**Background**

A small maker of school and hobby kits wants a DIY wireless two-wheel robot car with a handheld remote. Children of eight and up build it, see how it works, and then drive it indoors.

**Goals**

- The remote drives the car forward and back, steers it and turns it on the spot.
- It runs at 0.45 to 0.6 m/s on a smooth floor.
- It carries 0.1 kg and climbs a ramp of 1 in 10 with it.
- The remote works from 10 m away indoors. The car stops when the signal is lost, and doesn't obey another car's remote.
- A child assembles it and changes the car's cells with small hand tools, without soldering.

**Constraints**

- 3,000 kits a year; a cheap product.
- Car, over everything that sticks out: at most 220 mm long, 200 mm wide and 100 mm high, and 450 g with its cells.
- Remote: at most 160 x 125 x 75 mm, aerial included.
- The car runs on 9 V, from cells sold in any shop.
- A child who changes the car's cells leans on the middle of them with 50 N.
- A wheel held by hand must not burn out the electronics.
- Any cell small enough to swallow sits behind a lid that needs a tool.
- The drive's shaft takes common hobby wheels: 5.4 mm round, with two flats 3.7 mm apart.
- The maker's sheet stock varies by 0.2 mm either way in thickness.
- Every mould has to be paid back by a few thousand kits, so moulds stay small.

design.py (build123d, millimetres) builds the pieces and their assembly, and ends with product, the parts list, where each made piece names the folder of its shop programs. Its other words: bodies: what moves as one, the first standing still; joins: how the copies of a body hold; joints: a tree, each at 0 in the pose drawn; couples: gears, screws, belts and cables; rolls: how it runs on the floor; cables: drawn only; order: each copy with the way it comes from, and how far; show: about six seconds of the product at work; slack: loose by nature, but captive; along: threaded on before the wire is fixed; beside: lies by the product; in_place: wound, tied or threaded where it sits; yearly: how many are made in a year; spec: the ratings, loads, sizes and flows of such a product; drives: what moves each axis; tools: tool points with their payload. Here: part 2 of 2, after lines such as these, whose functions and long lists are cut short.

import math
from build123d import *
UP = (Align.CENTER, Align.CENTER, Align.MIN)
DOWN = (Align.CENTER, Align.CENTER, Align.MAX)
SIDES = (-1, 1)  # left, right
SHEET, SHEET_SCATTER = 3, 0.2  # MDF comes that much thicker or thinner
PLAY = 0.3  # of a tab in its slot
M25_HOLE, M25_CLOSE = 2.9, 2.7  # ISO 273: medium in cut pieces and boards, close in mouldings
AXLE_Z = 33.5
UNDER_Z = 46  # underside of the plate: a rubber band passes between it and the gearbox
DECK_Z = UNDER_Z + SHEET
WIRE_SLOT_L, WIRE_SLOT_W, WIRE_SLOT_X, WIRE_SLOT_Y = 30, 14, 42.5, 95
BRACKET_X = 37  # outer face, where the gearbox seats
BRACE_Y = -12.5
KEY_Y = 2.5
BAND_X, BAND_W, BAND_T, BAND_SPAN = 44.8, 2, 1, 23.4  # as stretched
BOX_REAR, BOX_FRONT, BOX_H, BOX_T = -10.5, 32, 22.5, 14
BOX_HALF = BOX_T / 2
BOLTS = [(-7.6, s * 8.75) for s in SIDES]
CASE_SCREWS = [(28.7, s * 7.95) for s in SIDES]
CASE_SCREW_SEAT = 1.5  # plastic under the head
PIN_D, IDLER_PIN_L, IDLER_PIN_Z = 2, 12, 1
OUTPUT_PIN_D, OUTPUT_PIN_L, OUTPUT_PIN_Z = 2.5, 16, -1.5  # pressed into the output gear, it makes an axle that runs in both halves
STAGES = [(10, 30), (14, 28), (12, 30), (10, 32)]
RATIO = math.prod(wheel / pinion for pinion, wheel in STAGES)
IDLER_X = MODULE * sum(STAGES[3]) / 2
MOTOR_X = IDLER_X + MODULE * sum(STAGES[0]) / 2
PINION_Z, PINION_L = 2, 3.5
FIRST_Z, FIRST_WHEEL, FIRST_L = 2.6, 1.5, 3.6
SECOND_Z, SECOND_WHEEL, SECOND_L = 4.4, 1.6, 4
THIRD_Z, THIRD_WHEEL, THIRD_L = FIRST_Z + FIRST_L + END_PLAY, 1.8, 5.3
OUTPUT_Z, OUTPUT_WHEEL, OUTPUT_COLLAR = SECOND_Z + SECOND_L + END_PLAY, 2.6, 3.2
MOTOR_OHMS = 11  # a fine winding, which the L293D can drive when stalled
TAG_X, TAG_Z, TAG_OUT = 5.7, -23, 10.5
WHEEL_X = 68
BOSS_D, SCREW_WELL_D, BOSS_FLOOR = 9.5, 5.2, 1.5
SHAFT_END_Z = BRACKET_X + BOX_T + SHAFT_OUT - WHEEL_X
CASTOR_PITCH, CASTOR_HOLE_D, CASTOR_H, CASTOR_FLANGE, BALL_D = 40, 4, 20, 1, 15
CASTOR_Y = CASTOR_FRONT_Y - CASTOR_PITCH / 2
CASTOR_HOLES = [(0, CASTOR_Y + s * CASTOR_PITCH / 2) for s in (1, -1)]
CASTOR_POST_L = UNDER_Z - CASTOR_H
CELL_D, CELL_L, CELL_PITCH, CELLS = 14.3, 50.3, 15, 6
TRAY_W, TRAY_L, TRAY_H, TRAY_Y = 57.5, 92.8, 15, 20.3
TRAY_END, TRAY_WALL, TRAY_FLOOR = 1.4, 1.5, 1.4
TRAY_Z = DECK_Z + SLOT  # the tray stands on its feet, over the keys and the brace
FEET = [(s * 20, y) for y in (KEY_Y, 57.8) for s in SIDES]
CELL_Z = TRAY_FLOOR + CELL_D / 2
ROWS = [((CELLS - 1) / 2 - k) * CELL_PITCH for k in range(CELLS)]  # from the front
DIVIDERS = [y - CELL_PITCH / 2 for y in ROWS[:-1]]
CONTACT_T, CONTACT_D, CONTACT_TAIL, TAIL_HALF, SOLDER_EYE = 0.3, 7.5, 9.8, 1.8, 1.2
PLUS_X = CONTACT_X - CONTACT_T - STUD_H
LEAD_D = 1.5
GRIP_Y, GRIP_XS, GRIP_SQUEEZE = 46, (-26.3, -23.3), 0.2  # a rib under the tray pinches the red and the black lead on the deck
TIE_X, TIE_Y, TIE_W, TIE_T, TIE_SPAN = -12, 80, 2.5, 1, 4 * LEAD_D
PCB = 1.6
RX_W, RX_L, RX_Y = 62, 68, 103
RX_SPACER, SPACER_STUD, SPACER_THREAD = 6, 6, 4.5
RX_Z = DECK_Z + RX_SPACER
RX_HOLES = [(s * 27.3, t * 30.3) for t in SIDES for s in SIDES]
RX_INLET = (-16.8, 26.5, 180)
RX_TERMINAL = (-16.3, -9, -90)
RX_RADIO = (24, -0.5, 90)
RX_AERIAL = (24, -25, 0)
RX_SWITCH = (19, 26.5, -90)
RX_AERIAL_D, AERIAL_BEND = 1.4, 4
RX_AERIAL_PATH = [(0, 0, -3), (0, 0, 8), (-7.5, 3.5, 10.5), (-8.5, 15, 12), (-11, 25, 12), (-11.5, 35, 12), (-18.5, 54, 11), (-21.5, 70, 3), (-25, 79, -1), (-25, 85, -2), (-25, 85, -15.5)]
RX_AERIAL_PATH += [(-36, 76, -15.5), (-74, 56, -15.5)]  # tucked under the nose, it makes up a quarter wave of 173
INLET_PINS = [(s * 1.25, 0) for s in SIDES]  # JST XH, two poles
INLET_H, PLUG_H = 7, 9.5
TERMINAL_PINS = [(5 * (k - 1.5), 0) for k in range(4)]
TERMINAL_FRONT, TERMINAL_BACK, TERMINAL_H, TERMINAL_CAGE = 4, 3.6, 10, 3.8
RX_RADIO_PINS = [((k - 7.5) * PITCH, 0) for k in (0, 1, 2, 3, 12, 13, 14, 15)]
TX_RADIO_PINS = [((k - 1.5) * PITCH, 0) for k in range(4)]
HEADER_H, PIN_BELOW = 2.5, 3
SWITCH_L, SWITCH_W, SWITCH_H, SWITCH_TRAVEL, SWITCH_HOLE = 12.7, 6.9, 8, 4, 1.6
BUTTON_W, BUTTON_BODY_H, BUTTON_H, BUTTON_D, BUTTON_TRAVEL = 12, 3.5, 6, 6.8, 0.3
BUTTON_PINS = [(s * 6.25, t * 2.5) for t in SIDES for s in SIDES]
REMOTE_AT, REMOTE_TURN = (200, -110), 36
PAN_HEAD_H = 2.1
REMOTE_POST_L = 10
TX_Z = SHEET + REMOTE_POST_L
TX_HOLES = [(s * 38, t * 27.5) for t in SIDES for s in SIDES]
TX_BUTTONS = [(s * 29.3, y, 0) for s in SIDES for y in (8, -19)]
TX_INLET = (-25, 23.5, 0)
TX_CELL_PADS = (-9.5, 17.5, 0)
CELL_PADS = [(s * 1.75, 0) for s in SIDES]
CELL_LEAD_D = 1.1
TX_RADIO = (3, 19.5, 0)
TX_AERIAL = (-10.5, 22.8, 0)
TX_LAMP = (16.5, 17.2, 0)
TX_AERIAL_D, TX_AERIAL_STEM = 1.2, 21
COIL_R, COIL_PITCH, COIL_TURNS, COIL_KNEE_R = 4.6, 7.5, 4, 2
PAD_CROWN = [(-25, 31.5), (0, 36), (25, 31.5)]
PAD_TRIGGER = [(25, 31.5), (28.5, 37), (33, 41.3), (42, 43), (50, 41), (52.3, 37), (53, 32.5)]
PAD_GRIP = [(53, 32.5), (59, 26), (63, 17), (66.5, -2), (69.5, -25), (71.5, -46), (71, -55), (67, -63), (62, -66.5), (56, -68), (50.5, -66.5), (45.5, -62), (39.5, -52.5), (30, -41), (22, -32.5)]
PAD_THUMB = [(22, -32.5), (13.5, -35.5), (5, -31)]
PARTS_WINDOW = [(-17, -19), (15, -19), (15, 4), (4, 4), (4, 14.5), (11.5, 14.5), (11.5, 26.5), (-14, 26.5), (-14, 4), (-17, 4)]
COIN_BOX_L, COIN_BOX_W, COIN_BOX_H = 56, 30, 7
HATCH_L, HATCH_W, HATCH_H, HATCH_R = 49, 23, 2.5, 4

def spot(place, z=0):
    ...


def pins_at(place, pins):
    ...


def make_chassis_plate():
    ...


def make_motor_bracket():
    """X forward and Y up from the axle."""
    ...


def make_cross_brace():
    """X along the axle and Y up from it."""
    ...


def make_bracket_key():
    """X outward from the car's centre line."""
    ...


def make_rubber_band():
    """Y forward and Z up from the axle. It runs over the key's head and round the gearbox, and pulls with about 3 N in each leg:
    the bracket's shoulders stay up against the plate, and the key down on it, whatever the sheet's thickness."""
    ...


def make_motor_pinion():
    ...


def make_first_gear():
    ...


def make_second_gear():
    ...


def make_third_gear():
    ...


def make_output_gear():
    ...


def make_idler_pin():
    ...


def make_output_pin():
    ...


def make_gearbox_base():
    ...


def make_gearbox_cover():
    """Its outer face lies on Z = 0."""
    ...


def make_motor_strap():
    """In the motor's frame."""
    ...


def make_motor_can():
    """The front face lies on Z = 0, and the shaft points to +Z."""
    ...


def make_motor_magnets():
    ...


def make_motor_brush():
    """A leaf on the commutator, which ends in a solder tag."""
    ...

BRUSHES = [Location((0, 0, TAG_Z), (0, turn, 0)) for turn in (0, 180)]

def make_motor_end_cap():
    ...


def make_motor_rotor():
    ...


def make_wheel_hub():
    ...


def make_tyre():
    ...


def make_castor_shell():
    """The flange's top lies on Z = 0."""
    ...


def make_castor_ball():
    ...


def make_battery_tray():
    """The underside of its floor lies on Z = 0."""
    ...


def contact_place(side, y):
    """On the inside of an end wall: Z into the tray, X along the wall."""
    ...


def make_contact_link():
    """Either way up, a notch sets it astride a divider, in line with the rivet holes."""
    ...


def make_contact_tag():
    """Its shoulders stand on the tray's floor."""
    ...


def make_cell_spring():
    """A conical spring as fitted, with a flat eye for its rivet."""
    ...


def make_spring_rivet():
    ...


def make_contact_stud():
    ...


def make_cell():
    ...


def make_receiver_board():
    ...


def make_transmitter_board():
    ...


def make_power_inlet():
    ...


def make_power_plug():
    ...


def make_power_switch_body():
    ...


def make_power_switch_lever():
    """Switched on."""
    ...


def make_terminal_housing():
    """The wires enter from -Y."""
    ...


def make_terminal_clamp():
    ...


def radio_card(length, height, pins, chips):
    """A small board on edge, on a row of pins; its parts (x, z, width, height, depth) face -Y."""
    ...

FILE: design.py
def radio_receiver():
    chips = [(0, 7, 5, 4, 1.6), (-13, 6, 9, 4, 1.6), (15, 6, 5, 5, 2.5)] + [(x, z, 1.2, 2, 0.7) for x in (-6, 5, 7.5, 10) for z in (3, 8)]
    return radio_card(43.5, 11.5, RX_RADIO_PINS, chips)


def radio_transmitter():
    chips = [(x, z, 2, 1.2, 0.7) for x in (-5, -1.5) for z in (2.5, 5.5, 8.5, 11.5, 14.5)] + [(2, 2.5, 2, 1.2, 0.7), (5, 4, 1.3, 3, 1), (3.5, 11.5, 5, 8, 3)]
    return radio_card(14.5, 17, TX_RADIO_PINS, chips)


def make_radio_receiver():
    return radio_receiver()[0]


def make_radio_receiver_parts():
    return radio_receiver()[1]


def make_radio_transmitter():
    return radio_transmitter()[0]


def make_radio_transmitter_parts():
    return radio_transmitter()[1]


def make_receiver_aerial():
    """Z = 0 is the top of the board."""
    with BuildPart() as aerial:
        with BuildLine():
            FilletPolyline(*RX_AERIAL_PATH, radius=AERIAL_BEND)
        with BuildSketch(Plane.XY.offset(RX_AERIAL_PATH[0][2])):
            Circle(RX_AERIAL_D / 2)
        sweep()
    return aerial.part


def make_transmitter_aerial():
    """Z = 0 is the top of the board."""
    coil = Edge.make_helix(COIL_PITCH, COIL_TURNS * COIL_PITCH, COIL_R).rotate(Axis.Z, -90).translate((COIL_KNEE_R, COIL_R, TX_AERIAL_STEM - PIN_BELOW + COIL_KNEE_R))
    knee = coil @ 0 - coil % 0 * (COIL_KNEE_R / (coil % 0).X)
    with BuildPart() as aerial:
        with BuildLine():
            FilletPolyline((0, 0, -PIN_BELOW), knee, coil @ 0, radius=COIL_KNEE_R)
        with BuildSketch(Plane.XY.offset(-PIN_BELOW)):
            Circle(TX_AERIAL_D / 2)
        sweep()
        with BuildSketch(Plane(coil @ 0, z_dir=coil % 0)):
            Circle(TX_AERIAL_D / 2)
        sweep(path=coil, is_frenet=True)
    return aerial.part


def make_button_body():
    with BuildPart() as body:
        Box(BUTTON_W, BUTTON_W, BUTTON_BODY_H, align=UP)
        add(make_button_cover(), mode=Mode.SUBTRACT)
        with Locations((0, 0, BUTTON_BODY_H)):
            Cylinder(BUTTON_D / 2 + 0.1, 1.2, align=DOWN, mode=Mode.SUBTRACT)
        with Locations(*[(x, y, 1.3) for x, y in BUTTON_PINS]):
            Box(0.52, 1, 4.8, align=DOWN)
    return body.part


def make_button_cover():
    with BuildPart() as cover:
        with BuildSketch(Plane.XY.offset(BUTTON_BODY_H)):
            Rectangle(BUTTON_W - 1.6, BUTTON_W - 1.6)
            Circle(BUTTON_D / 2 + 0.1, mode=Mode.SUBTRACT)
            with GridLocations(7.6, 7.6, 2, 2):  # the body's pegs rivet it on
                Circle(0.8, mode=Mode.SUBTRACT)
        extrude(amount=-0.3)
    return cover.part


def make_button():
    with BuildPart() as button:
        with Locations((0, 0, BUTTON_H)):
            Cylinder(BUTTON_D / 2, BUTTON_H - BUTTON_BODY_H + 1.2 - BUTTON_TRAVEL, align=DOWN)
        fillet(button.edges().group_by(Axis.Z)[-1], 0.6)
    return button.part


# ---------------------------------------------------------------- remote

def gamepad_outline():
    with BuildSketch() as outline:
        with BuildLine():
            ThreePointArc(*PAD_CROWN)
            for s in SIDES:
                Spline(*[(s * x, y) for x, y in PAD_TRIGGER])
                Spline(*[(s * x, y) for x, y in PAD_GRIP])
                ThreePointArc(*[(s * x, y) for x, y in PAD_THUMB])
            Line(*[(s * PAD_THUMB[-1][0], PAD_THUMB[-1][1]) for s in SIDES])
        make_face()
        with Locations(*TX_HOLES):
            Circle(M25_HOLE / 2, mode=Mode.SUBTRACT)
    return outline.sketch


def make_remote_base():
    with BuildPart() as base:
        extrude(gamepad_outline(), amount=SHEET, dir=(0, 0, 1))
        with BuildSketch():  # locates the cell box, whose hatch opens from below
            RectangleRounded(HATCH_L + PLAY, HATCH_W + PLAY, HATCH_R)
        extrude(amount=SHEET, mode=Mode.SUBTRACT)
    return base.part


def make_remote_top():
    """It lies on the board, and the board's parts stand in its windows."""
    with BuildPart() as top:
        extrude(gamepad_outline(), amount=SHEET, dir=(0, 0, 1))
        with BuildSketch() as windows:
            Polygon(*PARTS_WINDOW, align=None)
            fillet(windows.vertices(), 1)
            with Locations(*[spot(place) for place in TX_BUTTONS]):
                RectangleRounded(BUTTON_W + 1, BUTTON_W + 1, 0.5)
                RectangleRounded(BUTTON_W + 2.6, 7.5, 0.5)  # room for the legs
            with Locations(spot(TX_INLET)):
                RectangleRounded(13, 8, 1)
            with Locations(spot(TX_LAMP)):
                Circle(2.6)
        extrude(amount=SHEET, mode=Mode.SUBTRACT)
    return top.part


def make_coin_cell_box():
    with BuildPart() as box:
        with BuildSketch():
            RectangleRounded(COIN_BOX_L, COIN_BOX_W, 5)
        extrude(amount=COIN_BOX_H)
        fillet(box.edges().group_by(Axis.Z)[-1], 1)
        with BuildSketch():
            RectangleRounded(HATCH_L, HATCH_W, HATCH_R)
        extrude(amount=-HATCH_H)
        with Locations((HATCH_L / 2 - HATCH_R, 0, -HATCH_H)):  # its captive screw keeps the cells from children
            Cylinder(2.2, 1.5, align=UP, mode=Mode.SUBTRACT)
            Cylinder(1.9, 1.5, align=UP)
            Box(2.2, 0.5, 0.9, align=UP, mode=Mode.SUBTRACT)
            Box(0.5, 2.2, 0.9, align=UP, mode=Mode.SUBTRACT)
    return box.part


# ---------------------------------------------------------------- standard parts

def cross_screw(d, length, head_d, head_h, point=0.3):
    """Pan head with a cross recess, ISO 7045 or ISO 7049."""
    with BuildPart() as screw:
        Cylinder(head_d / 2, head_h, align=UP)
        fillet(screw.edges().group_by(Axis.Z)[-1], head_h * 0.55)
        Cylinder(d / 2, length, align=DOWN)
        chamfer(screw.edges().group_by(Axis.Z)[0], point)
        with Locations((0, 0, head_h)):
            Box(head_d * 0.55, 0.6, head_h * 0.6, align=DOWN, mode=Mode.SUBTRACT)
            Box(0.6, head_d * 0.55, head_h * 0.6, align=DOWN, mode=Mode.SUBTRACT)
    return screw.part


def make_pan_screw(length):
    return cross_screw(2.5, length, 5, PAN_HEAD_H)


def make_gearbox_screw():
    return cross_screw(2.2, 6.5, 4.2, 1.8, 0.9)


def make_wheel_screw():
    return cross_screw(1.7, 6, 3.2, 1.4, 0.7)


def make_tray_screw():
    with BuildPart() as screw:
        Cone(1.25, 2.8, 1.55, align=DOWN)
        Cylinder(1.25, 12, align=DOWN)
        with BuildSketch():
            RegularPolygon(0.75, 6, major_radius=False)
        extrude(amount=-1.1, mode=Mode.SUBTRACT)
    return screw.part


NUT_H, NUT_COLLAR, WASHER_T = 2, 0.75, 0.5


def make_hexagon(length):
    """M2.5 nut or standoff, 5 across flats."""
    with BuildPart() as hexagon:
        Cylinder(2.95, length, align=UP)
        chamfer(hexagon.edges().filter_by(GeomType.CIRCLE), 0.4)
        with BuildSketch():
            RegularPolygon(2.5, 6, major_radius=False)
            Circle(1.25, mode=Mode.SUBTRACT)
        extrude(amount=length, mode=Mode.INTERSECT)
    return hexagon.part


def make_lock_nut():
    """ISO 10511: the nylon ring is on top."""
    with BuildPart() as nut:
        add(make_hexagon(NUT_H))
        with Locations((0, 0, NUT_H)):
            Cone(2.35, 2, NUT_COLLAR, align=UP)
            Cylinder(1.25, NUT_COLLAR, align=UP, mode=Mode.SUBTRACT)
    return nut.part


def make_wave_washer():
    """DIN 137, pressed flat."""
    with BuildPart() as washer:
        Cylinder(3, WASHER_T, align=UP)
        Cylinder(M25_CLOSE / 2, WASHER_T, align=UP, mode=Mode.SUBTRACT)
    return washer.part


def make_cable_tie():
    """Drawn shut round the motor leads and a bridge of the plate, whose underside lies on Z = 0."""
    with BuildPart() as tie:
        with BuildSketch(Plane.XZ):
            with Locations((0, (SHEET - LEAD_D) / 2)):
                RectangleRounded(TIE_SPAN + 2 * TIE_T, SHEET + LEAD_D + 2 * TIE_T, TIE_T)
                Rectangle(TIE_SPAN, SHEET + LEAD_D, mode=Mode.SUBTRACT)
        extrude(amount=TIE_W / 2, both=True)
        with Locations((TIE_SPAN / 2 + 2.2, 0, 0)):  # ratchet head
            Box(4.4, 4.6, 3.6, align=DOWN)
    return tie.part


def make_board_spacer():
    """Male-female standoff: its stud locates it in the plate."""
    with BuildPart() as spacer:
        add(make_hexagon(RX_SPACER))
        Cylinder(1.25, RX_SPACER - SPACER_THREAD, align=UP)
        Cylinder(1.25, SPACER_STUD, align=DOWN)
        chamfer(spacer.edges().group_by(Axis.Z)[0], 0.3)
    return spacer.part


# ---------------------------------------------------------------- places

FLIP = Rot(180, 0, 0)
GEARBOX = {s: Plane((s * BRACKET_X, 0, AXLE_Z), x_dir=(0, 1, 0), z_dir=(s, 0, 0)).location for s in SIDES}
MOTOR = {s: GEARBOX[s] * Location((MOTOR_X, 0, 0), (0, 0, 90 - 90 * s)) for s in SIDES}  # tags down on both sides
WHEEL = {s: GEARBOX[s] * Pos(0, 0, WHEEL_X - BRACKET_X) for s in SIDES}
KEY = {s: Location((0, KEY_Y, DECK_Z), (0, 0, 90 - 90 * s)) for s in SIDES}
TRAY = Pos(0, TRAY_Y, TRAY_Z)
PLUS_SIDE = [SIDES[k % 2] for k in range(CELLS)]  # every other cell is turned round
RX = Pos(0, RX_Y, RX_Z)
RX_TOP = RX * Pos(0, 0, PCB)
REMOTE = Location((*REMOTE_AT, PAN_HEAD_H), (0, 0, REMOTE_TURN))
TX = REMOTE * Pos(0, 0, TX_Z)
TX_TOP = TX * Pos(0, 0, PCB)


def meshed(wheel_turn, stage, toward):
    """The turn at which a stage's pinion, which lies toward 0 or 180 degrees from its wheel, meets it with a gap."""
    pinion, wheel = STAGES[stage]
    return toward + 180 + 180 / pinion - (wheel_turn - toward) * wheel / pinion


THIRD_TURN = meshed(0, 3, 0)
SECOND_TURN = meshed(THIRD_TURN, 2, 180)
FIRST_TURN = meshed(SECOND_TURN, 1, 0)
PINION_TURN = meshed(FIRST_TURN, 0, 0)

if __name__ == "__main__":
    bracket, key, band = make_motor_bracket(), make_bracket_key(), make_rubber_band()
    base, cover, strap = make_gearbox_base(), make_gearbox_cover(), make_motor_strap()
    idler_pin, output_pin = make_idler_pin(), make_output_pin()
    pinion, first, second, third, output = make_motor_pinion(), make_first_gear(), make_second_gear(), make_third_gear(), make_output_gear()
    can, magnets, end_cap, brush, rotor = make_motor_can(), make_motor_magnets(), make_motor_end_cap(), make_motor_brush(), make_motor_rotor()
    hub, tyre = make_wheel_hub(), make_tyre()
    link, tag, spring, eyelet, stud, cell = make_contact_link(), make_contact_tag(), make_cell_spring(), make_spring_rivet(), make_contact_stud(), make_cell()
    inlet, clamp, spacer = make_power_inlet(), make_terminal_clamp(), make_board_spacer()
    button_body, button_cover, button = make_button_body(), make_button_cover(), make_button()
    screw_5, screw_6, screw_8, screw_22 = (make_pan_screw(length) for length in (5, 6, 8, 22))
    gearbox_screw, wheel_screw, tray_screw, washer = make_gearbox_screw(), make_wheel_screw(), make_tray_screw(), make_wave_washer()
    nut, plain_nut, castor_post, remote_post = make_lock_nut(), make_hexagon(NUT_H), make_hexagon(CASTOR_POST_L), make_hexagon(REMOTE_POST_L)
    assembly = Compound(children=[
        Pos(0, 0, UNDER_Z) * make_chassis_plate(),  # Chassis plate-1
        *[Plane.YZ.location * Pos(0, AXLE_Z, s * (BRACKET_X - SHEET / 2) - SHEET / 2) * bracket for s in SIDES],  # Motor bracket
        Plane.XZ.location * Pos(0, AXLE_Z, -BRACE_Y - SHEET / 2) * make_cross_brace(),  # Cross brace-1
        *[KEY[s] * key for s in SIDES],  # Bracket key
        *[Pos(s * BAND_X, 0, AXLE_Z) * band for s in SIDES],  # Rubber band
        *[GEARBOX[s] * base for s in SIDES],  # Gearbox base
        *[GEARBOX[s] * Pos(0, 0, BOX_T) * FLIP * cover for s in SIDES],  # Gearbox cover
        *[GEARBOX[s] * Pos(IDLER_X, 0, IDLER_PIN_Z) * idler_pin for s in SIDES],  # Idler pin
        *[GEARBOX[s] * Pos(0, 0, OUTPUT_PIN_Z) * output_pin for s in SIDES],  # Output pin
        *[GEARBOX[s] * Location((MOTOR_X, 0, PINION_Z), (0, 0, PINION_TURN)) * pinion for s in SIDES],  # Motor pinion
        *[GEARBOX[s] * Location((IDLER_X, 0, FIRST_Z), (0, 0, FIRST_TURN)) * first for s in SIDES],  # First gear
        *[GEARBOX[s] * Location((0, 0, SECOND_Z), (0, 0, SECOND_TURN)) * second for s in SIDES],  # Second gear
        *[GEARBOX[s] * Location((IDLER_X, 0, THIRD_Z), (0, 0, THIRD_TURN)) * third for s in SIDES],  # Third gear
        *[GEARBOX[s] * Pos(0, 0, OUTPUT_Z) * output for s in SIDES],  # Output gear
        *[GEARBOX[s] * Pos(x, y, BOX_HALF + CASE_SCREW_SEAT) * gearbox_screw for s in SIDES for x, y in CASE_SCREWS],  # Gearbox screw
        *[MOTOR[s] * can for s in SIDES],  # Motor can
        *[MOTOR[s] * magnets for s in SIDES],  # Motor magnets
        *[MOTOR[s] * end_cap for s in SIDES],  # Motor end cap
        *[MOTOR[s] * place * brush for s in SIDES for place in BRUSHES],  # Motor brush
        *[MOTOR[s] * rotor for s in SIDES],  # Motor rotor
        *[MOTOR[s] * strap for s in SIDES],  # Motor strap
        *[GEARBOX[s] * Pos(x, y, BOX_T) * screw_22 for s in SIDES for x, y in BOLTS],  # Motor bolt
        *[GEARBOX[s] * Pos(x, y, -SHEET) * FLIP * nut for s in SIDES for x, y in BOLTS],  # Motor nut
        *[WHEEL[s] * hub for s in SIDES],  # Wheel hub
        *[WHEEL[s] * tyre for s in SIDES],  # Tyre
        *[WHEEL[s] * Pos(0, 0, SHAFT_END_Z + BOSS_FLOOR) * wheel_screw for s in SIDES],  # Wheel screw
        Pos(0, CASTOR_Y, CASTOR_H) * make_castor_shell(),  # Castor shell-1
        Pos(0, CASTOR_Y, BALL_D / 2) * make_castor_ball(),  # Castor ball-1
        *[Pos(x, y, CASTOR_H) * castor_post for x, y in CASTOR_HOLES],  # Castor post
        *[Pos(x, y, DECK_Z) * screw_8 for x, y in CASTOR_HOLES],  # Castor post screw
        *[Pos(x, y, CASTOR_H - CASTOR_FLANGE) * FLIP * washer for x, y in CASTOR_HOLES],  # Castor washer
        *[Pos(x, y, CASTOR_H - CASTOR_FLANGE - WASHER_T) * FLIP * screw_6 for x, y in CASTOR_HOLES],  # Castor screw
        TRAY * make_battery_tray(),  # Battery tray-1
        *[TRAY * contact_place(-s, y) * link for s, y in zip(PLUS_SIDE, DIVIDERS)],  # Contact link
        *[TRAY * contact_place(-1, y) * tag for y in (ROWS[0], ROWS[-1])],  # Contact tag
        *[TRAY * contact_place(-s, y) * spring for s, y in zip(PLUS_SIDE, ROWS)],  # Cell spring
        *[TRAY * contact_place(-s, y) * eyelet for s, y in zip(PLUS_SIDE, ROWS)],  # Spring rivet
        *[TRAY * contact_place(s, y) * stud for s, y in zip(PLUS_SIDE, ROWS)],  # Contact stud
        *[TRAY * Location((s * (PLUS_X - CELL_L), y, CELL_Z), (0, s * 90, 0)) * cell for s, y in zip(PLUS_SIDE, ROWS)],  # Cell
        *[Pos(x, y, TRAY_Z + TRAY_FLOOR) * tray_screw for x, y in FEET],  # Tray screw
        *[Pos(x, y, UNDER_Z) * FLIP * nut for x, y in FEET],  # Tray nut
        RX * make_receiver_board(),  # Receiver board-1
        *[RX * Pos(x, y, -RX_SPACER) * spacer for x, y in RX_HOLES],  # Board spacer
        *[RX_TOP * Pos(x, y) * screw_5 for x, y in RX_HOLES],  # Board screw
        *[Pos(x, RX_Y + y, UNDER_Z) * FLIP * plain_nut for x, y in RX_HOLES],  # Board nut
        Pos(TIE_X, TIE_Y, UNDER_Z) * make_cable_tie(),  # Cable tie-1
        *[place * inlet for place in (RX_TOP * spot(RX_INLET), TX_TOP * spot(TX_INLET))],  # Power inlet
        RX_TOP * spot(RX_INLET) * make_power_plug(),  # Power plug-1
        RX_TOP * spot(RX_SWITCH) * make_power_switch_body(),  # Power switch body-1
        RX_TOP * spot(RX_SWITCH) * make_power_switch_lever(),  # Power switch lever-1
        RX_TOP * spot(RX_TERMINAL) * make_terminal_housing(),  # Terminal housing-1
        *[RX_TOP * spot(RX_TERMINAL) * Pos(x, y) * clamp for x, y in TERMINAL_PINS],  # Terminal clamp
        RX_TOP * spot(RX_RADIO) * make_radio_receiver(),  # Radio receiver-1
        RX_TOP * spot(RX_RADIO) * make_radio_receiver_parts(),  # Radio receiver parts-1
        RX_TOP * spot(RX_AERIAL) * make_receiver_aerial(),  # Receiver aerial-1
        REMOTE * make_remote_base(),  # Remote base-1
        *[REMOTE * Pos(x, y, SHEET) * remote_post for x, y in TX_HOLES],  # Remote post
        *[REMOTE * Pos(x, y) * FLIP * screw_6 for x, y in TX_HOLES],  # Remote base screw
        REMOTE * Pos(0, 0, SHEET) * make_coin_cell_box(),  # Coin cell box-1
        TX * make_transmitter_board(),  # Transmitter board-1
        TX_TOP * make_remote_top(),  # Remote top-1
        *[TX_TOP * Pos(x, y, SHEET) * screw_8 for x, y in TX_HOLES],  # Remote top screw
        *[TX_TOP * spot(place) * button_body for place in TX_BUTTONS],  # Button body
        *[TX_TOP * spot(place) * button_cover for place in TX_BUTTONS],  # Button cover
        *[TX_TOP * spot(place) * button for place in TX_BUTTONS],  # Button
        TX_TOP * spot(TX_RADIO) * make_radio_transmitter(),  # Radio transmitter-1
        TX_TOP * spot(TX_RADIO) * make_radio_transmitter_parts(),  # Radio transmitter parts-1
        TX_TOP * spot(TX_AERIAL) * Rot(0, 0, 100) * make_transmitter_aerial(),  # Transmitter aerial-1
    ])


# ---------------------------------------------------------------- product

def copies(name, *numbers):
    return [f"{name}-{n}" for n in numbers]


def many(name, count):
    return copies(name, *range(1, count + 1))


def point(place, x=0, y=0, z=0):
    return [round(v, 3) for v in (place * Pos(x, y, z)).position]


def way(place, x, y, z):
    return [round(b - a, 4) for a, b in zip(point(place), point(place, x, y, z))]


def made(folder, material, finish, **more):
    return {"folder": folder, "material": material, "finish": finish, **more}


def bought(name, material, finish, grams, **more):
    return {"bought": name, "material": material, "finish": finish, "grams": grams, **more}


def standoff(length, depth, grams):
    threads = [{"male": False, "d": 2.5, "pitch": 0.45, "from": [0, 0, a], "to": [0, 0, b]} for a, b in ((0, depth), (length, length - depth))]
    return bought(f"hexagon standoff M2.5 x {length}, female-female, 5 across flats, brass", "brass", "nickel", grams, threads=threads)


def put(names, direction, travel):
    return {"put": [names] if isinstance(names, str) else names, "from": list(direction), "travel": travel}


def lead(colour, first_way, points, last_way, d=LEAD_D):
    """A wire through points, which leaves the first and enters the last in the given directions."""
    units = [(Vector(b) - Vector(a)).normalized() for a, b in zip(points, points[1:])]
    ways = [Vector(first_way), *(a + b for a, b in zip(units, units[1:])), Vector(last_way)]
    return {"d": d, "finish": f"{colour} plastic", "through": [["frame", list(p), [round(v, 3) for v in w.normalized()]] for p, w in zip(points, ways)]}


def motor_lead(colour, pole, loop, row, under, side):
    """From a pole of the terminal, round its loop, down the left slot and through the tie, in that row of the four, to a motor. Red goes to its +X tag."""
    clamp = point(RX_TOP * spot(RX_TERMINAL), *TERMINAL_PINS[pole], 2 + LEAD_D / 2)
    mouth = [clamp[0] - TERMINAL_FRONT - 2, *clamp[1:]]
    slot_y, tie_x, tie_z = WIRE_SLOT_Y + 6.6 + 1.8 * row, TIE_X + (row - 1.5) * LEAD_D, UNDER_Z - LEAD_D / 2
    slot = [(-WIRE_SLOT_X, slot_y, UNDER_Z + SHEET / 2), (-34, slot_y - 1.5, UNDER_Z - 4), (tie_x - 6, slot_y - 6, UNDER_Z - 4)]
    tie = [(tie_x, TIE_Y + y, tie_z - drop) for y, drop in ((6, 0.3), (1.5, 0), (-1.5, 0), (-6, 0.3))]
    tag = point(MOTOR[side], TAG_X if colour == "red" else -TAG_X, LEAD_D / 2 - TAG_OUT, TAG_Z)
    return lead(colour, (-1, 0, 0), [clamp, mouth, *loop, *slot, *tie, *under, tag], (side, 0, 0))


def plug_end(place, pole):
    return [point(place, *INLET_PINS[pole], z) for z in (PLUG_H + 2, PLUG_H - 1.4)]


def tag_end(row):
    return point(TRAY * contact_place(-1, ROWS[row]), 0, -CONTACT_TAIL, CONTACT_T + LEAD_D / 2)


def gripped(pole, heading):
    """Through a notch of the cord grip, forward (1) or rearward (-1)."""
    return [(GRIP_XS[pole], GRIP_Y + heading * y, DECK_Z + (LEAD_D - GRIP_SQUEEZE) / 2) for y in (-TRAY_END, TRAY_END)]


def coin_lead(colour, pole):
    """From the far end of the cell box up into its pad: long enough to be soldered before the board goes on."""
    x, y = pins_at(TX_CELL_PADS, CELL_PADS)[pole]
    out, z = 2 * (1 - pole), SHEET + COIN_BOX_H / 2
    loop = [(COIN_BOX_L / 2, 5 - out, z), (33 + out, 11, z), (26 + out, 19 + out, z), (8, 21 + out, z), (x + 6, y + 2.5 + out, z), (x, y, TX_Z - 1.5), (x, y, TX_Z + PCB)]
    return lead(colour, way(REMOTE, 1, 0, 0), [point(REMOTE, *p) for p in loop], UPWARD, CELL_LEAD_D)


UPWARD, DOWNWARD = (0, 0, 1), (0, 0, -1)
DRIVES = [(1, -1, "left"), (2, 1, "right")]  # copy number, side, name
TRAIN = [("third gear", "Third gear", IDLER_X), ("second gear", "Second gear", 0), ("first gear", "First gear", IDLER_X), ("rotor", "Motor pinion", MOTOR_X)]
BUTTONS = ["left forward", "left back", "right forward", "right back"]
MOTOR_PARTS = ["Motor can", "Motor magnets", "Motor end cap", "Motor rotor"]
MOTOR_NAME = f"small brushed DC motor 130, 6 V, 9000 rpm, {MOTOR_OHMS} ohm, {6 / MOTOR_OHMS:.2f} A stalled, shaft with straight knurl"
MOTOR_STALL, MOTOR_RPM = 0.0025, 7200  # N m stalled; speed under a light load
WHEEL_STALL = round(MOTOR_STALL * RATIO * 0.9 ** len(STAGES), 3)  # each mesh passes nine tenths
BUTTON_NAME = "push button switch for boards, 12 mm square, 6 high, steel cover, 2.6 N, 12 V 50 mA"
SWITCH_NAME = "slide switch SPDT, 12.7 x 6.9, 4 mm travel, lever 4, 3 A"
TERMINAL_NAME = "screw terminal MX126 for boards, 4 poles at 5 mm, 10 A"
CASTOR_NAME = "ball castor 15, pressed steel, oval flange with 2 holes of 4, 40 apart, 20 high"
RX_NAME, TX_NAME = "433 MHz ASK receiver module, 8 pins, 5 V 4 mA", "433 MHz ASK transmitter module, 4 pins, 3 to 12 V 8 mA"
REMOTE_COPIES = ["Remote base-1", "Remote top-1", "Transmitter board-1", "Coin cell box-1", "Power inlet-2", "Radio transmitter-1", "Radio transmitter parts-1", "Transmitter aerial-1",
                 *(c for name in ("Remote post", "Remote base screw", "Remote top screw", "Button body", "Button cover", "Button") for c in many(name, 4))]


def drive_steps(n, s, name):
    """One gearmotor, bolted to its bracket."""
    out, back, pair = (s, 0, 0), (-s, 0, 0), (2 * n - 1, 2 * n)
    return [{"group": f"{name} motor", "steps": [{"put": [f"{part}-{n}" for part in MOTOR_PARTS] + copies("Motor brush", *pair)}, put(f"Motor pinion-{n}", out, 10)]},
            {"group": f"{name} drive", "steps": [
                {"put": [f"Gearbox base-{n}"]}, put([f"Idler pin-{n}", f"Output pin-{n}"], out, 15),
                *(put(f"{gear}-{n}", out, 15) for gear in ("First gear", "Second gear", "Third gear", "Output gear")),
                put(f"Gearbox cover-{n}", out, 20), put(copies("Gearbox screw", *pair), out, 15),
                put(f"@{name} motor", back, 25), put(f"Motor strap-{n}", back, 30),
                put(f"Motor bracket-{n}", back, 35), put(copies("Motor bolt", *pair), out, 25), put(copies("Motor nut", *pair), back, 8)]}]


def contact_steps(s):
    """The contacts of one end wall, riveted from inside. Dividers and slots locate the plates, the studs fix them, and each spring comes on its rivet."""
    plus = [k + 1 for k in range(CELLS) if PLUS_SIDE[k] == s]
    minus = [k + 1 for k in range(CELLS) if PLUS_SIDE[k] != s]
    inward = [[-s * 10, 0, 0], [0, 0, 20]]
    return [{"put": copies("Contact link", *(k for k in minus if k < CELLS)), "path": inward}, *([put(many("Contact tag", 2), UPWARD, 20)] if s < 0 else []),
            {"put": copies("Contact stud", *plus), "path": inward},
            *(step for k in minus for step in ({"group": f"spring {k}", "steps": [{"put": [f"Cell spring-{k}"]}, put(f"Spring rivet-{k}", (-s, 0, 0), 8)]},
                                               {"put": [f"@spring {k}"], "path": inward}))]


product = {
    "name": "DIY wireless two-wheel robot car",
    "yearly": 3000,
    "pieces": {
        "Chassis plate": made("chassis_plate", "MDF", "MDF"),

        "Motor bracket": made("motor_bracket", "MDF", "MDF"),
        "Cross brace": made("cross_brace", "MDF", "MDF"),
        "Bracket key": made("bracket_key", "MDF", "MDF"),
        "Gearbox base": made("gearbox_base", "ABS", "#e6b814 plastic"),
        "Gearbox cover": made("gearbox_cover", "ABS", "#e6b814 plastic"),
        "Idler pin": made("idler_pin", "stainless steel 304", "stainless steel"),
        "Output pin": made("output_pin", "stainless steel 304", "stainless steel"),
        "Motor pinion": made("motor_pinion", "acetal (POM)", "white plastic"),
        "First gear": made("first_gear", "PA6", "white plastic"),
        "Second gear": made("second_gear", "acetal (POM)", "white plastic"),
        "Third gear": made("third_gear", "PA6", "white plastic"),
        "Output gear": made("output_gear", "acetal (POM)", "white plastic"),
        "Motor strap": made("motor_strap", "PP", "clear", flexible=True),
        "Wheel hub": made("wheel_hub", "ABS", "#e6b814 plastic"),
        "Tyre": made("tyre", "rubber NR", "black rubber"),
        "Battery tray": made("battery_tray", "PP", "black plastic"),
        "Contact link": made("contact_link", "brass C260", "nickel"),
        "Contact tag": made("contact_tag", "brass C260", "nickel"),
        "Receiver board": made("receiver_board", "FR4", "green"),
        "Receiver aerial": made("receiver_aerial", "copper", "black paint"),
        "Remote base": made("remote_base", "MDF", "MDF"),
        "Remote top": made("remote_top", "acrylic", "clear"),
        "Transmitter board": made("transmitter_board", "FR4", "green"),
        "Transmitter aerial": made("transmitter_aerial", "copper", "black paint"),
        "Rubber band": bought("rubber band 2.5 x 1.2, 45 mm flat length", "rubber", "#b0483e rubber", 0.3),
        "Motor can": bought(MOTOR_NAME, "steel", "zinc steel", 5.8),
        "Motor magnets": bought(MOTOR_NAME, "ferrite", "dark grey paint", 4.5),
        "Motor end cap": bought(MOTOR_NAME, "pa6", "white plastic", 0.8),
        "Motor brush": bought(MOTOR_NAME, "phosphor bronze", "brass", 0.08),
        "Motor rotor": bought(MOTOR_NAME, "steel", "copper", 5.7),
        "Castor shell": bought(CASTOR_NAME, "zinc steel", "zinc steel", 23),
        "Castor ball": bought(CASTOR_NAME, "bearing steel", "chrome", 14),
        "Castor post": standoff(CASTOR_POST_L, 8, 3.6),
        "Remote post": standoff(REMOTE_POST_L, 5, 1.5),
        "Cell": {"bought": "CELL AA", "finish": "#2c2666 paint", "grams": 17},
        "Cell spring": bought("conical battery spring for AA cells, wire 0.5, free length 8, nickel plated", "spring steel", "nickel", 0.1, flexible=True),
        "Spring rivet": bought("eyelet rivet 2 x 3, nickel-plated brass, as set", "brass", "nickel", 0.05, set=True),
        "Contact stud": bought("battery contact rivet 2 x 2.5, head 4, nickel-plated brass, as set", "brass", "nickel", 0.1, set=True),
        "Coin cell box": bought("flat battery box with screwed lid, leads and 2 x CR2032 cells, 6 V 0.22 Ah", "abs", "black plastic", 12),
        "Power inlet": bought("JST XH header, 2 poles, upright, 3 A", "pa66", "white plastic", 0.25),
        "Power plug": bought("JST XH plug with crimp contacts, 2 poles, 3 A", "pa66", "white plastic", 0.25),
        "Power switch body": bought(SWITCH_NAME, "zinc steel", "zinc steel", 1.54),
        "Power switch lever": bought(SWITCH_NAME, "pom", "black plastic", 0.3),
        "Terminal housing": bought(TERMINAL_NAME, "pa66", "#5fa877 plastic", 1),
        "Terminal clamp": bought(TERMINAL_NAME, "brass, tinned", "tin", 0.6),
        "Radio receiver": bought(RX_NAME, "FR4", "#1c5a3c plastic", 2),
        "Radio receiver parts": bought(RX_NAME, "epoxy", "black plastic", 0.6),
        "Radio transmitter": bought(TX_NAME, "FR4", "#14483a plastic", 0.8),
        "Radio transmitter parts": bought(TX_NAME, "tin", "tin", 0.6),
        "Button body": bought(BUTTON_NAME, "pa6", "black plastic", 0.7),
        "Button cover": bought(BUTTON_NAME, "stainless steel", "stainless steel", 0.15),
        "Button": bought(BUTTON_NAME, "pom", "black plastic", 0.17),
        "Board spacer": bought(f"male-female hexagon standoff M2.5 x {RX_SPACER} + {SPACER_STUD}, 5 across flats, brass", "brass", "nickel", 1.15,
                               threads=[{"male": male, "d": 2.5, "pitch": 0.45, "from": [0, 0, a], "to": [0, 0, a - length]} for male, a, length in ((True, 0, SPACER_STUD), (False, RX_SPACER, SPACER_THREAD))]),
        "Cable tie": bought("cable tie 2.5 x 100, nylon, 80 N", "pa66", "black plastic", 0.1, flexible=True),
        "Gearbox screw": {"bought": "TAPPING 2.2x6.5"},
        "Wheel screw": {"bought": "TAPPING 1.7x6"},
        "Castor washer": {"bought": "DIN137 M2.5"},
        **{name: {"bought": "ISO7045 M2.5x6"} for name in ("Castor screw", "Remote base screw")},
        **{name: {"bought": "ISO7045 M2.5x8"} for name in ("Castor post screw", "Remote top screw")},
        **{name: {"bought": "ISO10511 M2.5"} for name in ("Motor nut", "Tray nut")},
        "Board nut": {"bought": "ISO4032 M2.5"},
        "Board screw": {"bought": "ISO7045 M2.5x5"},
        "Motor bolt": {"bought": "ISO7045 M2.5x22"},
        "Tray screw": {"bought": "ISO10642 M2.5x12"},
    },
    "bodies": {
        "frame": [],
        **{f"{name} wheel": [f"{piece}-{n}" for piece in ("Output gear", "Output pin", "Wheel hub", "Tyre", "Wheel screw")] for n, s, name in DRIVES},
        **{f"{name} {body}": [f"{piece}-{n}"] + [f"Motor rotor-{n}"] * (body == "rotor") for n, s, name in DRIVES for body, piece, x in TRAIN},
        "castor ball": ["Castor ball-1"],
        "power switch": ["Power switch lever-1"],
        **{name: [f"Button-{k + 1}"] for k, name in enumerate(BUTTONS)},
    },
    "joins": [
        *([f"{a}-{n}", f"{b}-{n}", how] for n in (1, 2) for a, b, how in (("Motor pinion", "Motor rotor", "press"), ("Output pin", "Output gear", "press"), ("Motor strap", "Gearbox base", "snap"))),
        *([f"Tyre-{n}", f"Wheel hub-{n}", "snap"] for n in (1, 2)),  # stretched over the lips, the beads drive by friction
        ["Power plug-1", "Power inlet-1", "press"],  # its contacts hold it, and it pulls out by hand
        *([f"Spring rivet-{k + 1}", "Battery tray-1", "stake"] for k in range(CELLS)),
        *([f"Contact stud-{k + 1}", "Battery tray-1", "stake"] for k in range(CELLS)),
        *([part, "Receiver board-1", "solder"] for part in ("Power inlet-1", "Power switch body-1", "Radio receiver-1", "Receiver aerial-1", *many("Terminal clamp", 4))),
        *([part, "Transmitter board-1", "solder"] for part in ("Power inlet-2", "Radio transmitter-1", "Transmitter aerial-1", *many("Button body", 4))),
        *([f"{card} parts-1", f"{card}-1", "solder"] for card in ("Radio receiver", "Radio transmitter")),
        ["Coin cell box-1", "Remote base-1", "glue"],  # on an adhesive pad
        ["Cable tie-1", "Chassis plate-1", "tie"],
        *([cell, "Battery tray-1", "snap"] for cell in many("Cell", CELLS)),  # under the catches and lips, and pinched between spring and stud by about 7 N
        # The remote's layers aren't loose: the screws in its posts clamp them together
        *(["Remote base-1", screw, "rests"] for screw in many("Remote base screw", 4)),
        *(["Transmitter board-1", post, "rests"] for post in many("Remote post", 4)),
        ["Remote top-1", "Transmitter board-1", "rests"],
    ],
    "joints": [
        *({"name": f"{name} wheel", "type": "hinge", "on": "frame", "moves": f"{name} wheel", "at": point(GEARBOX[s], z=BOX_T), "axis": [-1, 0, 0]} for n, s, name in DRIVES),
        *({"name": f"{name} {body}", "type": "hinge", "on": "frame", "moves": f"{name} {body}", "at": point(GEARBOX[s], x, 0, 0 if body == "rotor" else BOX_HALF), "axis": [-1, 0, 0]} for n, s, name in DRIVES for body, piece, x in TRAIN),
        {"name": "castor ball", "type": "ball", "on": "frame", "moves": "castor ball", "at": [0, CASTOR_Y, BALL_D / 2], "axis": [-1, 0, 0], "slack": True},
        {"name": "power switch", "type": "slide", "on": "frame", "moves": "power switch", "at": point(RX_TOP * spot(RX_SWITCH), z=SWITCH_H), "axis": way(spot(RX_SWITCH), 1, 0, 0), "range": [0, SWITCH_TRAVEL]},
        *({"name": name, "type": "slide", "on": "frame", "moves": name, "at": point(TX_TOP * spot(place), z=BUTTON_H), "axis": DOWNWARD, "range": [0, BUTTON_TRAVEL]} for name, place in zip(BUTTONS, TX_BUTTONS)),
    ],
    "couples": [{"follows": f"{name} {body}", "drive": f"{name} {driver}", "ratio": -wheel / pinion, "between": [f"{piece}-{n}", f"{mate}-{n}"]}
                for n, s, name in DRIVES for (body, piece, x), (driver, mate, _), (pinion, wheel) in zip(TRAIN, [("wheel", "Output gear", 0), *TRAIN], STAGES[::-1])],
    "drives": [{"joint": f"{name} wheel", "by": [f"Motor can-{n}", f"Motor rotor-{n}"], "rated": WHEEL_STALL / 4, "peak": WHEEL_STALL, "speed": 6 * MOTOR_RPM / RATIO} for n, s, name in DRIVES],
    "rolls": {"along": [0, 1, 0], "wheels": [["left wheel", "Tyre-1"], ["right wheel", "Tyre-2"], ["castor ball.turn", "Castor ball-1"]]},
    "tools": [{"on": "Battery tray-1", "at": point(TRAY, z=CELL_Z + CELL_D / 2), "payload_kg": 0.1}],
    "beside": REMOTE_COPIES,  # in use the remote is held in the hands, and doesn't travel with the car
    # Car, 9 V rail: six AA cells, 1.2 A at most, through the red and black lead, the plug, a guard diode, a 1.1 A resettable fuse and the slide switch
    #   to the L293D (0.6 A a channel) and the regulator. The bridge leaves a motor about 6 V: 0.15 A running, 0.27 A when its tyre slips (1.4 W in the chip),
    #   0.51 A starting or held. Each motor has a resettable fuse of its own, which carries 0.25 A (0.2 A when warm) and trips by 0.5 A, so that a held wheel is cut off.
    #   Thrown from full speed into reverse, a motor takes about 0.9 A for some hundredths of a second, which is over the bridge's steady rating.
    #   Left motor: outputs 1 and 2, terminal poles 1 and 2. Right motor: outputs 4 and 3, poles 3 and 4.
    #   The motors face opposite ways, so going forward the left one has plus on its red lead, and the right one on its black.
    # Car, 5 V rail: 78M05, 60 mA, for the radio, the HT12D, the bridge's logic and the lamps. The decoder's valid-signal pin enables the bridge.
    # Remote, 6 V rail: two CR2032 cells, through their leads, a diode and a fuse to the HT12E and the radio.
    #   Each button pulls one data line low, and through a diode the transmit-enable pin. With no button down it is silent and takes about 1 uA.
    #   The code keys radio and lamp: 10 mA for a fifth to a third of the time, 2 to 3 mA on average, which gives some 50 hours of driving.
    #   The empty inlet takes the clip lead of a 9 V block instead, behind a diode of its own.
    # There are no brakes, encoders or sensors: with no button down the bridge is off, and the gears' drag stops the car.
    "cables": [
        motor_lead("black", 0, [(-35, 98.5, 61.5), (-56, 88.5, 65.5), (-74, 84, 66.5), (-86, 88.5, 65.5), (-82, 96.5, 63.5), (-68, 103, 60.5), (-52, 103.6, 54.5)], 1, [(-10.5, 62, 39), (-6, 48, 29), (-5.5, 35, 24)], -1),
        motor_lead("red", 1, [(-35, 94, 59.5), (-53, 87.3, 61.5), (-71, 83.6, 62.5), (-85.5, 88, 60.5), (-82, 98, 58.5), (-69, 105.4, 57.5), (-53, 106.5, 54)], 2, [(-8.5, 62, 39.5), (-3, 48, 30), (-2, 27, 24)], -1),
        motor_lead("red", 2, [(-35, 86.5, 60.5), (-53, 81.3, 60.5), (-70, 80, 60), (-87, 83.5, 57.5), (-93.5, 92, 56.5), (-87, 102, 55.5), (-75, 107.3, 54.5), (-62, 107, 52.5), (-51, 103, 51.5)], 0, [(-12, 65, 36), (-3, 55, 27), (5.5, 44, 24), (6.5, 34, 24)], 1),
        motor_lead("black", 3, [(-35, 80, 58.5), (-54, 76, 56.5), (-67, 78.3, 55), (-76, 85.4, 54.5), (-79, 97, 54.5), (-74, 106, 60.5), (-63, 109.3, 61.5), (-51, 108.9, 56.5)], 3, [(-6, 62, 40), (1, 48, 31), (2, 27, 24)], 1),
        lead("red", (0, -1, 0), [tag_end(0), (-26.3, 52.5, 49.8), *gripped(0, -1), (-28.5, 40.5, 50.5), (-32, 36.5, 56), (-32.5, 35.5, 66), (-28, 41.5, 74.5), (-22.4, 53, 78.5), (-18.4, 70, 80.5), (-16.5, 90, 82), (-14.3, 109, 82), (-13.2, 120, 82), (-14.5, 128, 77), *plug_end(RX_TOP * spot(RX_INLET), 0)], DOWNWARD),
        lead("black", (1, 0, 0), [tag_end(-1), (-17, -16.5, 50.5), (-10, -6, 50.5), (-10, 11, 50.5), (-20, 32, 50.5), *gripped(1, 1), (-24.5, 50.3, 50.8), (-28.5, 52.5, 51.3), (-34.5, 52.5, 56), (-37.5, 48.5, 63), (-33.5, 45.5, 69.5), (-27, 50, 73), (-20.4, 58.5, 75.5), (-15.2, 70.4, 77.5), (-13.6, 87.6, 79), (-14.5, 101.4, 79), (-16.3, 120, 82), (-17.5, 128, 79), *plug_end(RX_TOP * spot(RX_INLET), 1)], DOWNWARD),
        coin_lead("red", 0), coin_lead("black", 1),
    ],
    "order": [
        *(step for drive in DRIVES for step in drive_steps(*drive)),
        {"group": "motor frame", "steps": [{"put": ["@left drive"]}, put("Cross brace-1", UPWARD, 35), put("@right drive", DOWNWARD, 35)]},
        {"group": "holder", "steps": [{"put": ["Battery tray-1"]}, *contact_steps(-1), *contact_steps(1)]},
        {"group": "receiver", "steps": [{"put": ["Receiver board-1"]}, put("Power inlet-1", UPWARD, 10), put(["Terminal housing-1", *many("Terminal clamp", 4)], UPWARD, 10),
                                        put(["Power switch body-1", "Power switch lever-1"], UPWARD, 10), put(["Radio receiver-1", "Radio receiver parts-1"], UPWARD, 10), put("Receiver aerial-1", UPWARD, 25)]},
        *({"group": f"{name} road wheel", "steps": [{"put": [f"Wheel hub-{n}"]}, put(f"Tyre-{n}", (s, 0, 0), 30)]} for n, s, name in DRIVES),
        {"group": "transmitter", "steps": [{"put": ["Transmitter board-1"]}, put("Power inlet-2", UPWARD, 10), *(put([f"Button body-{k}", f"Button cover-{k}", f"Button-{k}"], UPWARD, 10) for k in range(1, 5)),
                                           put(["Radio transmitter-1", "Radio transmitter parts-1"], UPWARD, 10), put("Remote top-1", UPWARD, 25), put("Transmitter aerial-1", UPWARD, 10)]},
        {"put": ["Chassis plate-1"]},
        put("@motor frame", DOWNWARD, 15),
        *(put(f"Bracket key-{n}", (s, 0, 0), 35) for n, s, name in DRIVES),
        {"put": many("Rubber band", 2), "in_place": "wound"},  # stretched over gearbox and key from the side
        put(many("Castor post", 2), DOWNWARD, 10), put(many("Castor post screw", 2), UPWARD, 12),
        put(["Castor shell-1", "Castor ball-1"], DOWNWARD, 10), put(many("Castor washer", 2), DOWNWARD, 20), put(many("Castor screw", 2), DOWNWARD, 20),
        put("@holder", UPWARD, 15), put(many("Tray screw", 4), UPWARD, 30), put(many("Tray nut", 4), DOWNWARD, 25),
        {"put": ["Cable tie-1"], "in_place": "tied"},  # drawn shut once the motor leads lie in it
        put(many("Board spacer", 4), UPWARD, 10), put(many("Board nut", 4), DOWNWARD, 25),
        {"put": ["@receiver"], "path": [[0, 0, 3.5], [0, 18, 0], [0, 0, 30]]},  # the aerial hooks round the nose while the board is still clear of its standoffs
        put(many("Board screw", 4), UPWARD, 25),
        *(step for n, s, name in DRIVES for step in (put(f"@{name} road wheel", (s, 0, 0), 15), put(f"Wheel screw-{n}", (s, 0, 0), 30))),
        put(many("Cell", CELLS), UPWARD, 20), put("Power plug-1", UPWARD, 15),
        {"group": "remote", "steps": [{"put": ["Remote base-1"]}, put(many("Remote post", 4), UPWARD, 10), put(many("Remote base screw", 4), DOWNWARD, 10), put("Coin cell box-1", UPWARD, 15),
                                      put("@transmitter", UPWARD, 15), put(many("Remote top screw", 4), UPWARD, 12)]},
        put("@remote", UPWARD, 10),
    ],
    "show": [
        {"move": {"left forward": BUTTON_TRAVEL, "right forward": BUTTON_TRAVEL}, "seconds": 0.3},
        {"move": {"roll": 250}, "seconds": 2},
        {"move": {"left forward": 0, "right forward": 0, "left back": BUTTON_TRAVEL, "right back": BUTTON_TRAVEL}, "seconds": 0.3},
        {"move": {"roll": 0}, "seconds": 2},
        {"move": {"left back": 0, "right back": 0}, "seconds": 0.3},
    ],
    "spec": {"grams": 390, "volts": 9, "loads": [{"on": "Battery tray-1", "newtons": 50, "way": list(DOWNWARD), "at": point(TRAY, z=TRAY_FLOOR)}]},  # a child leans on the cells
}
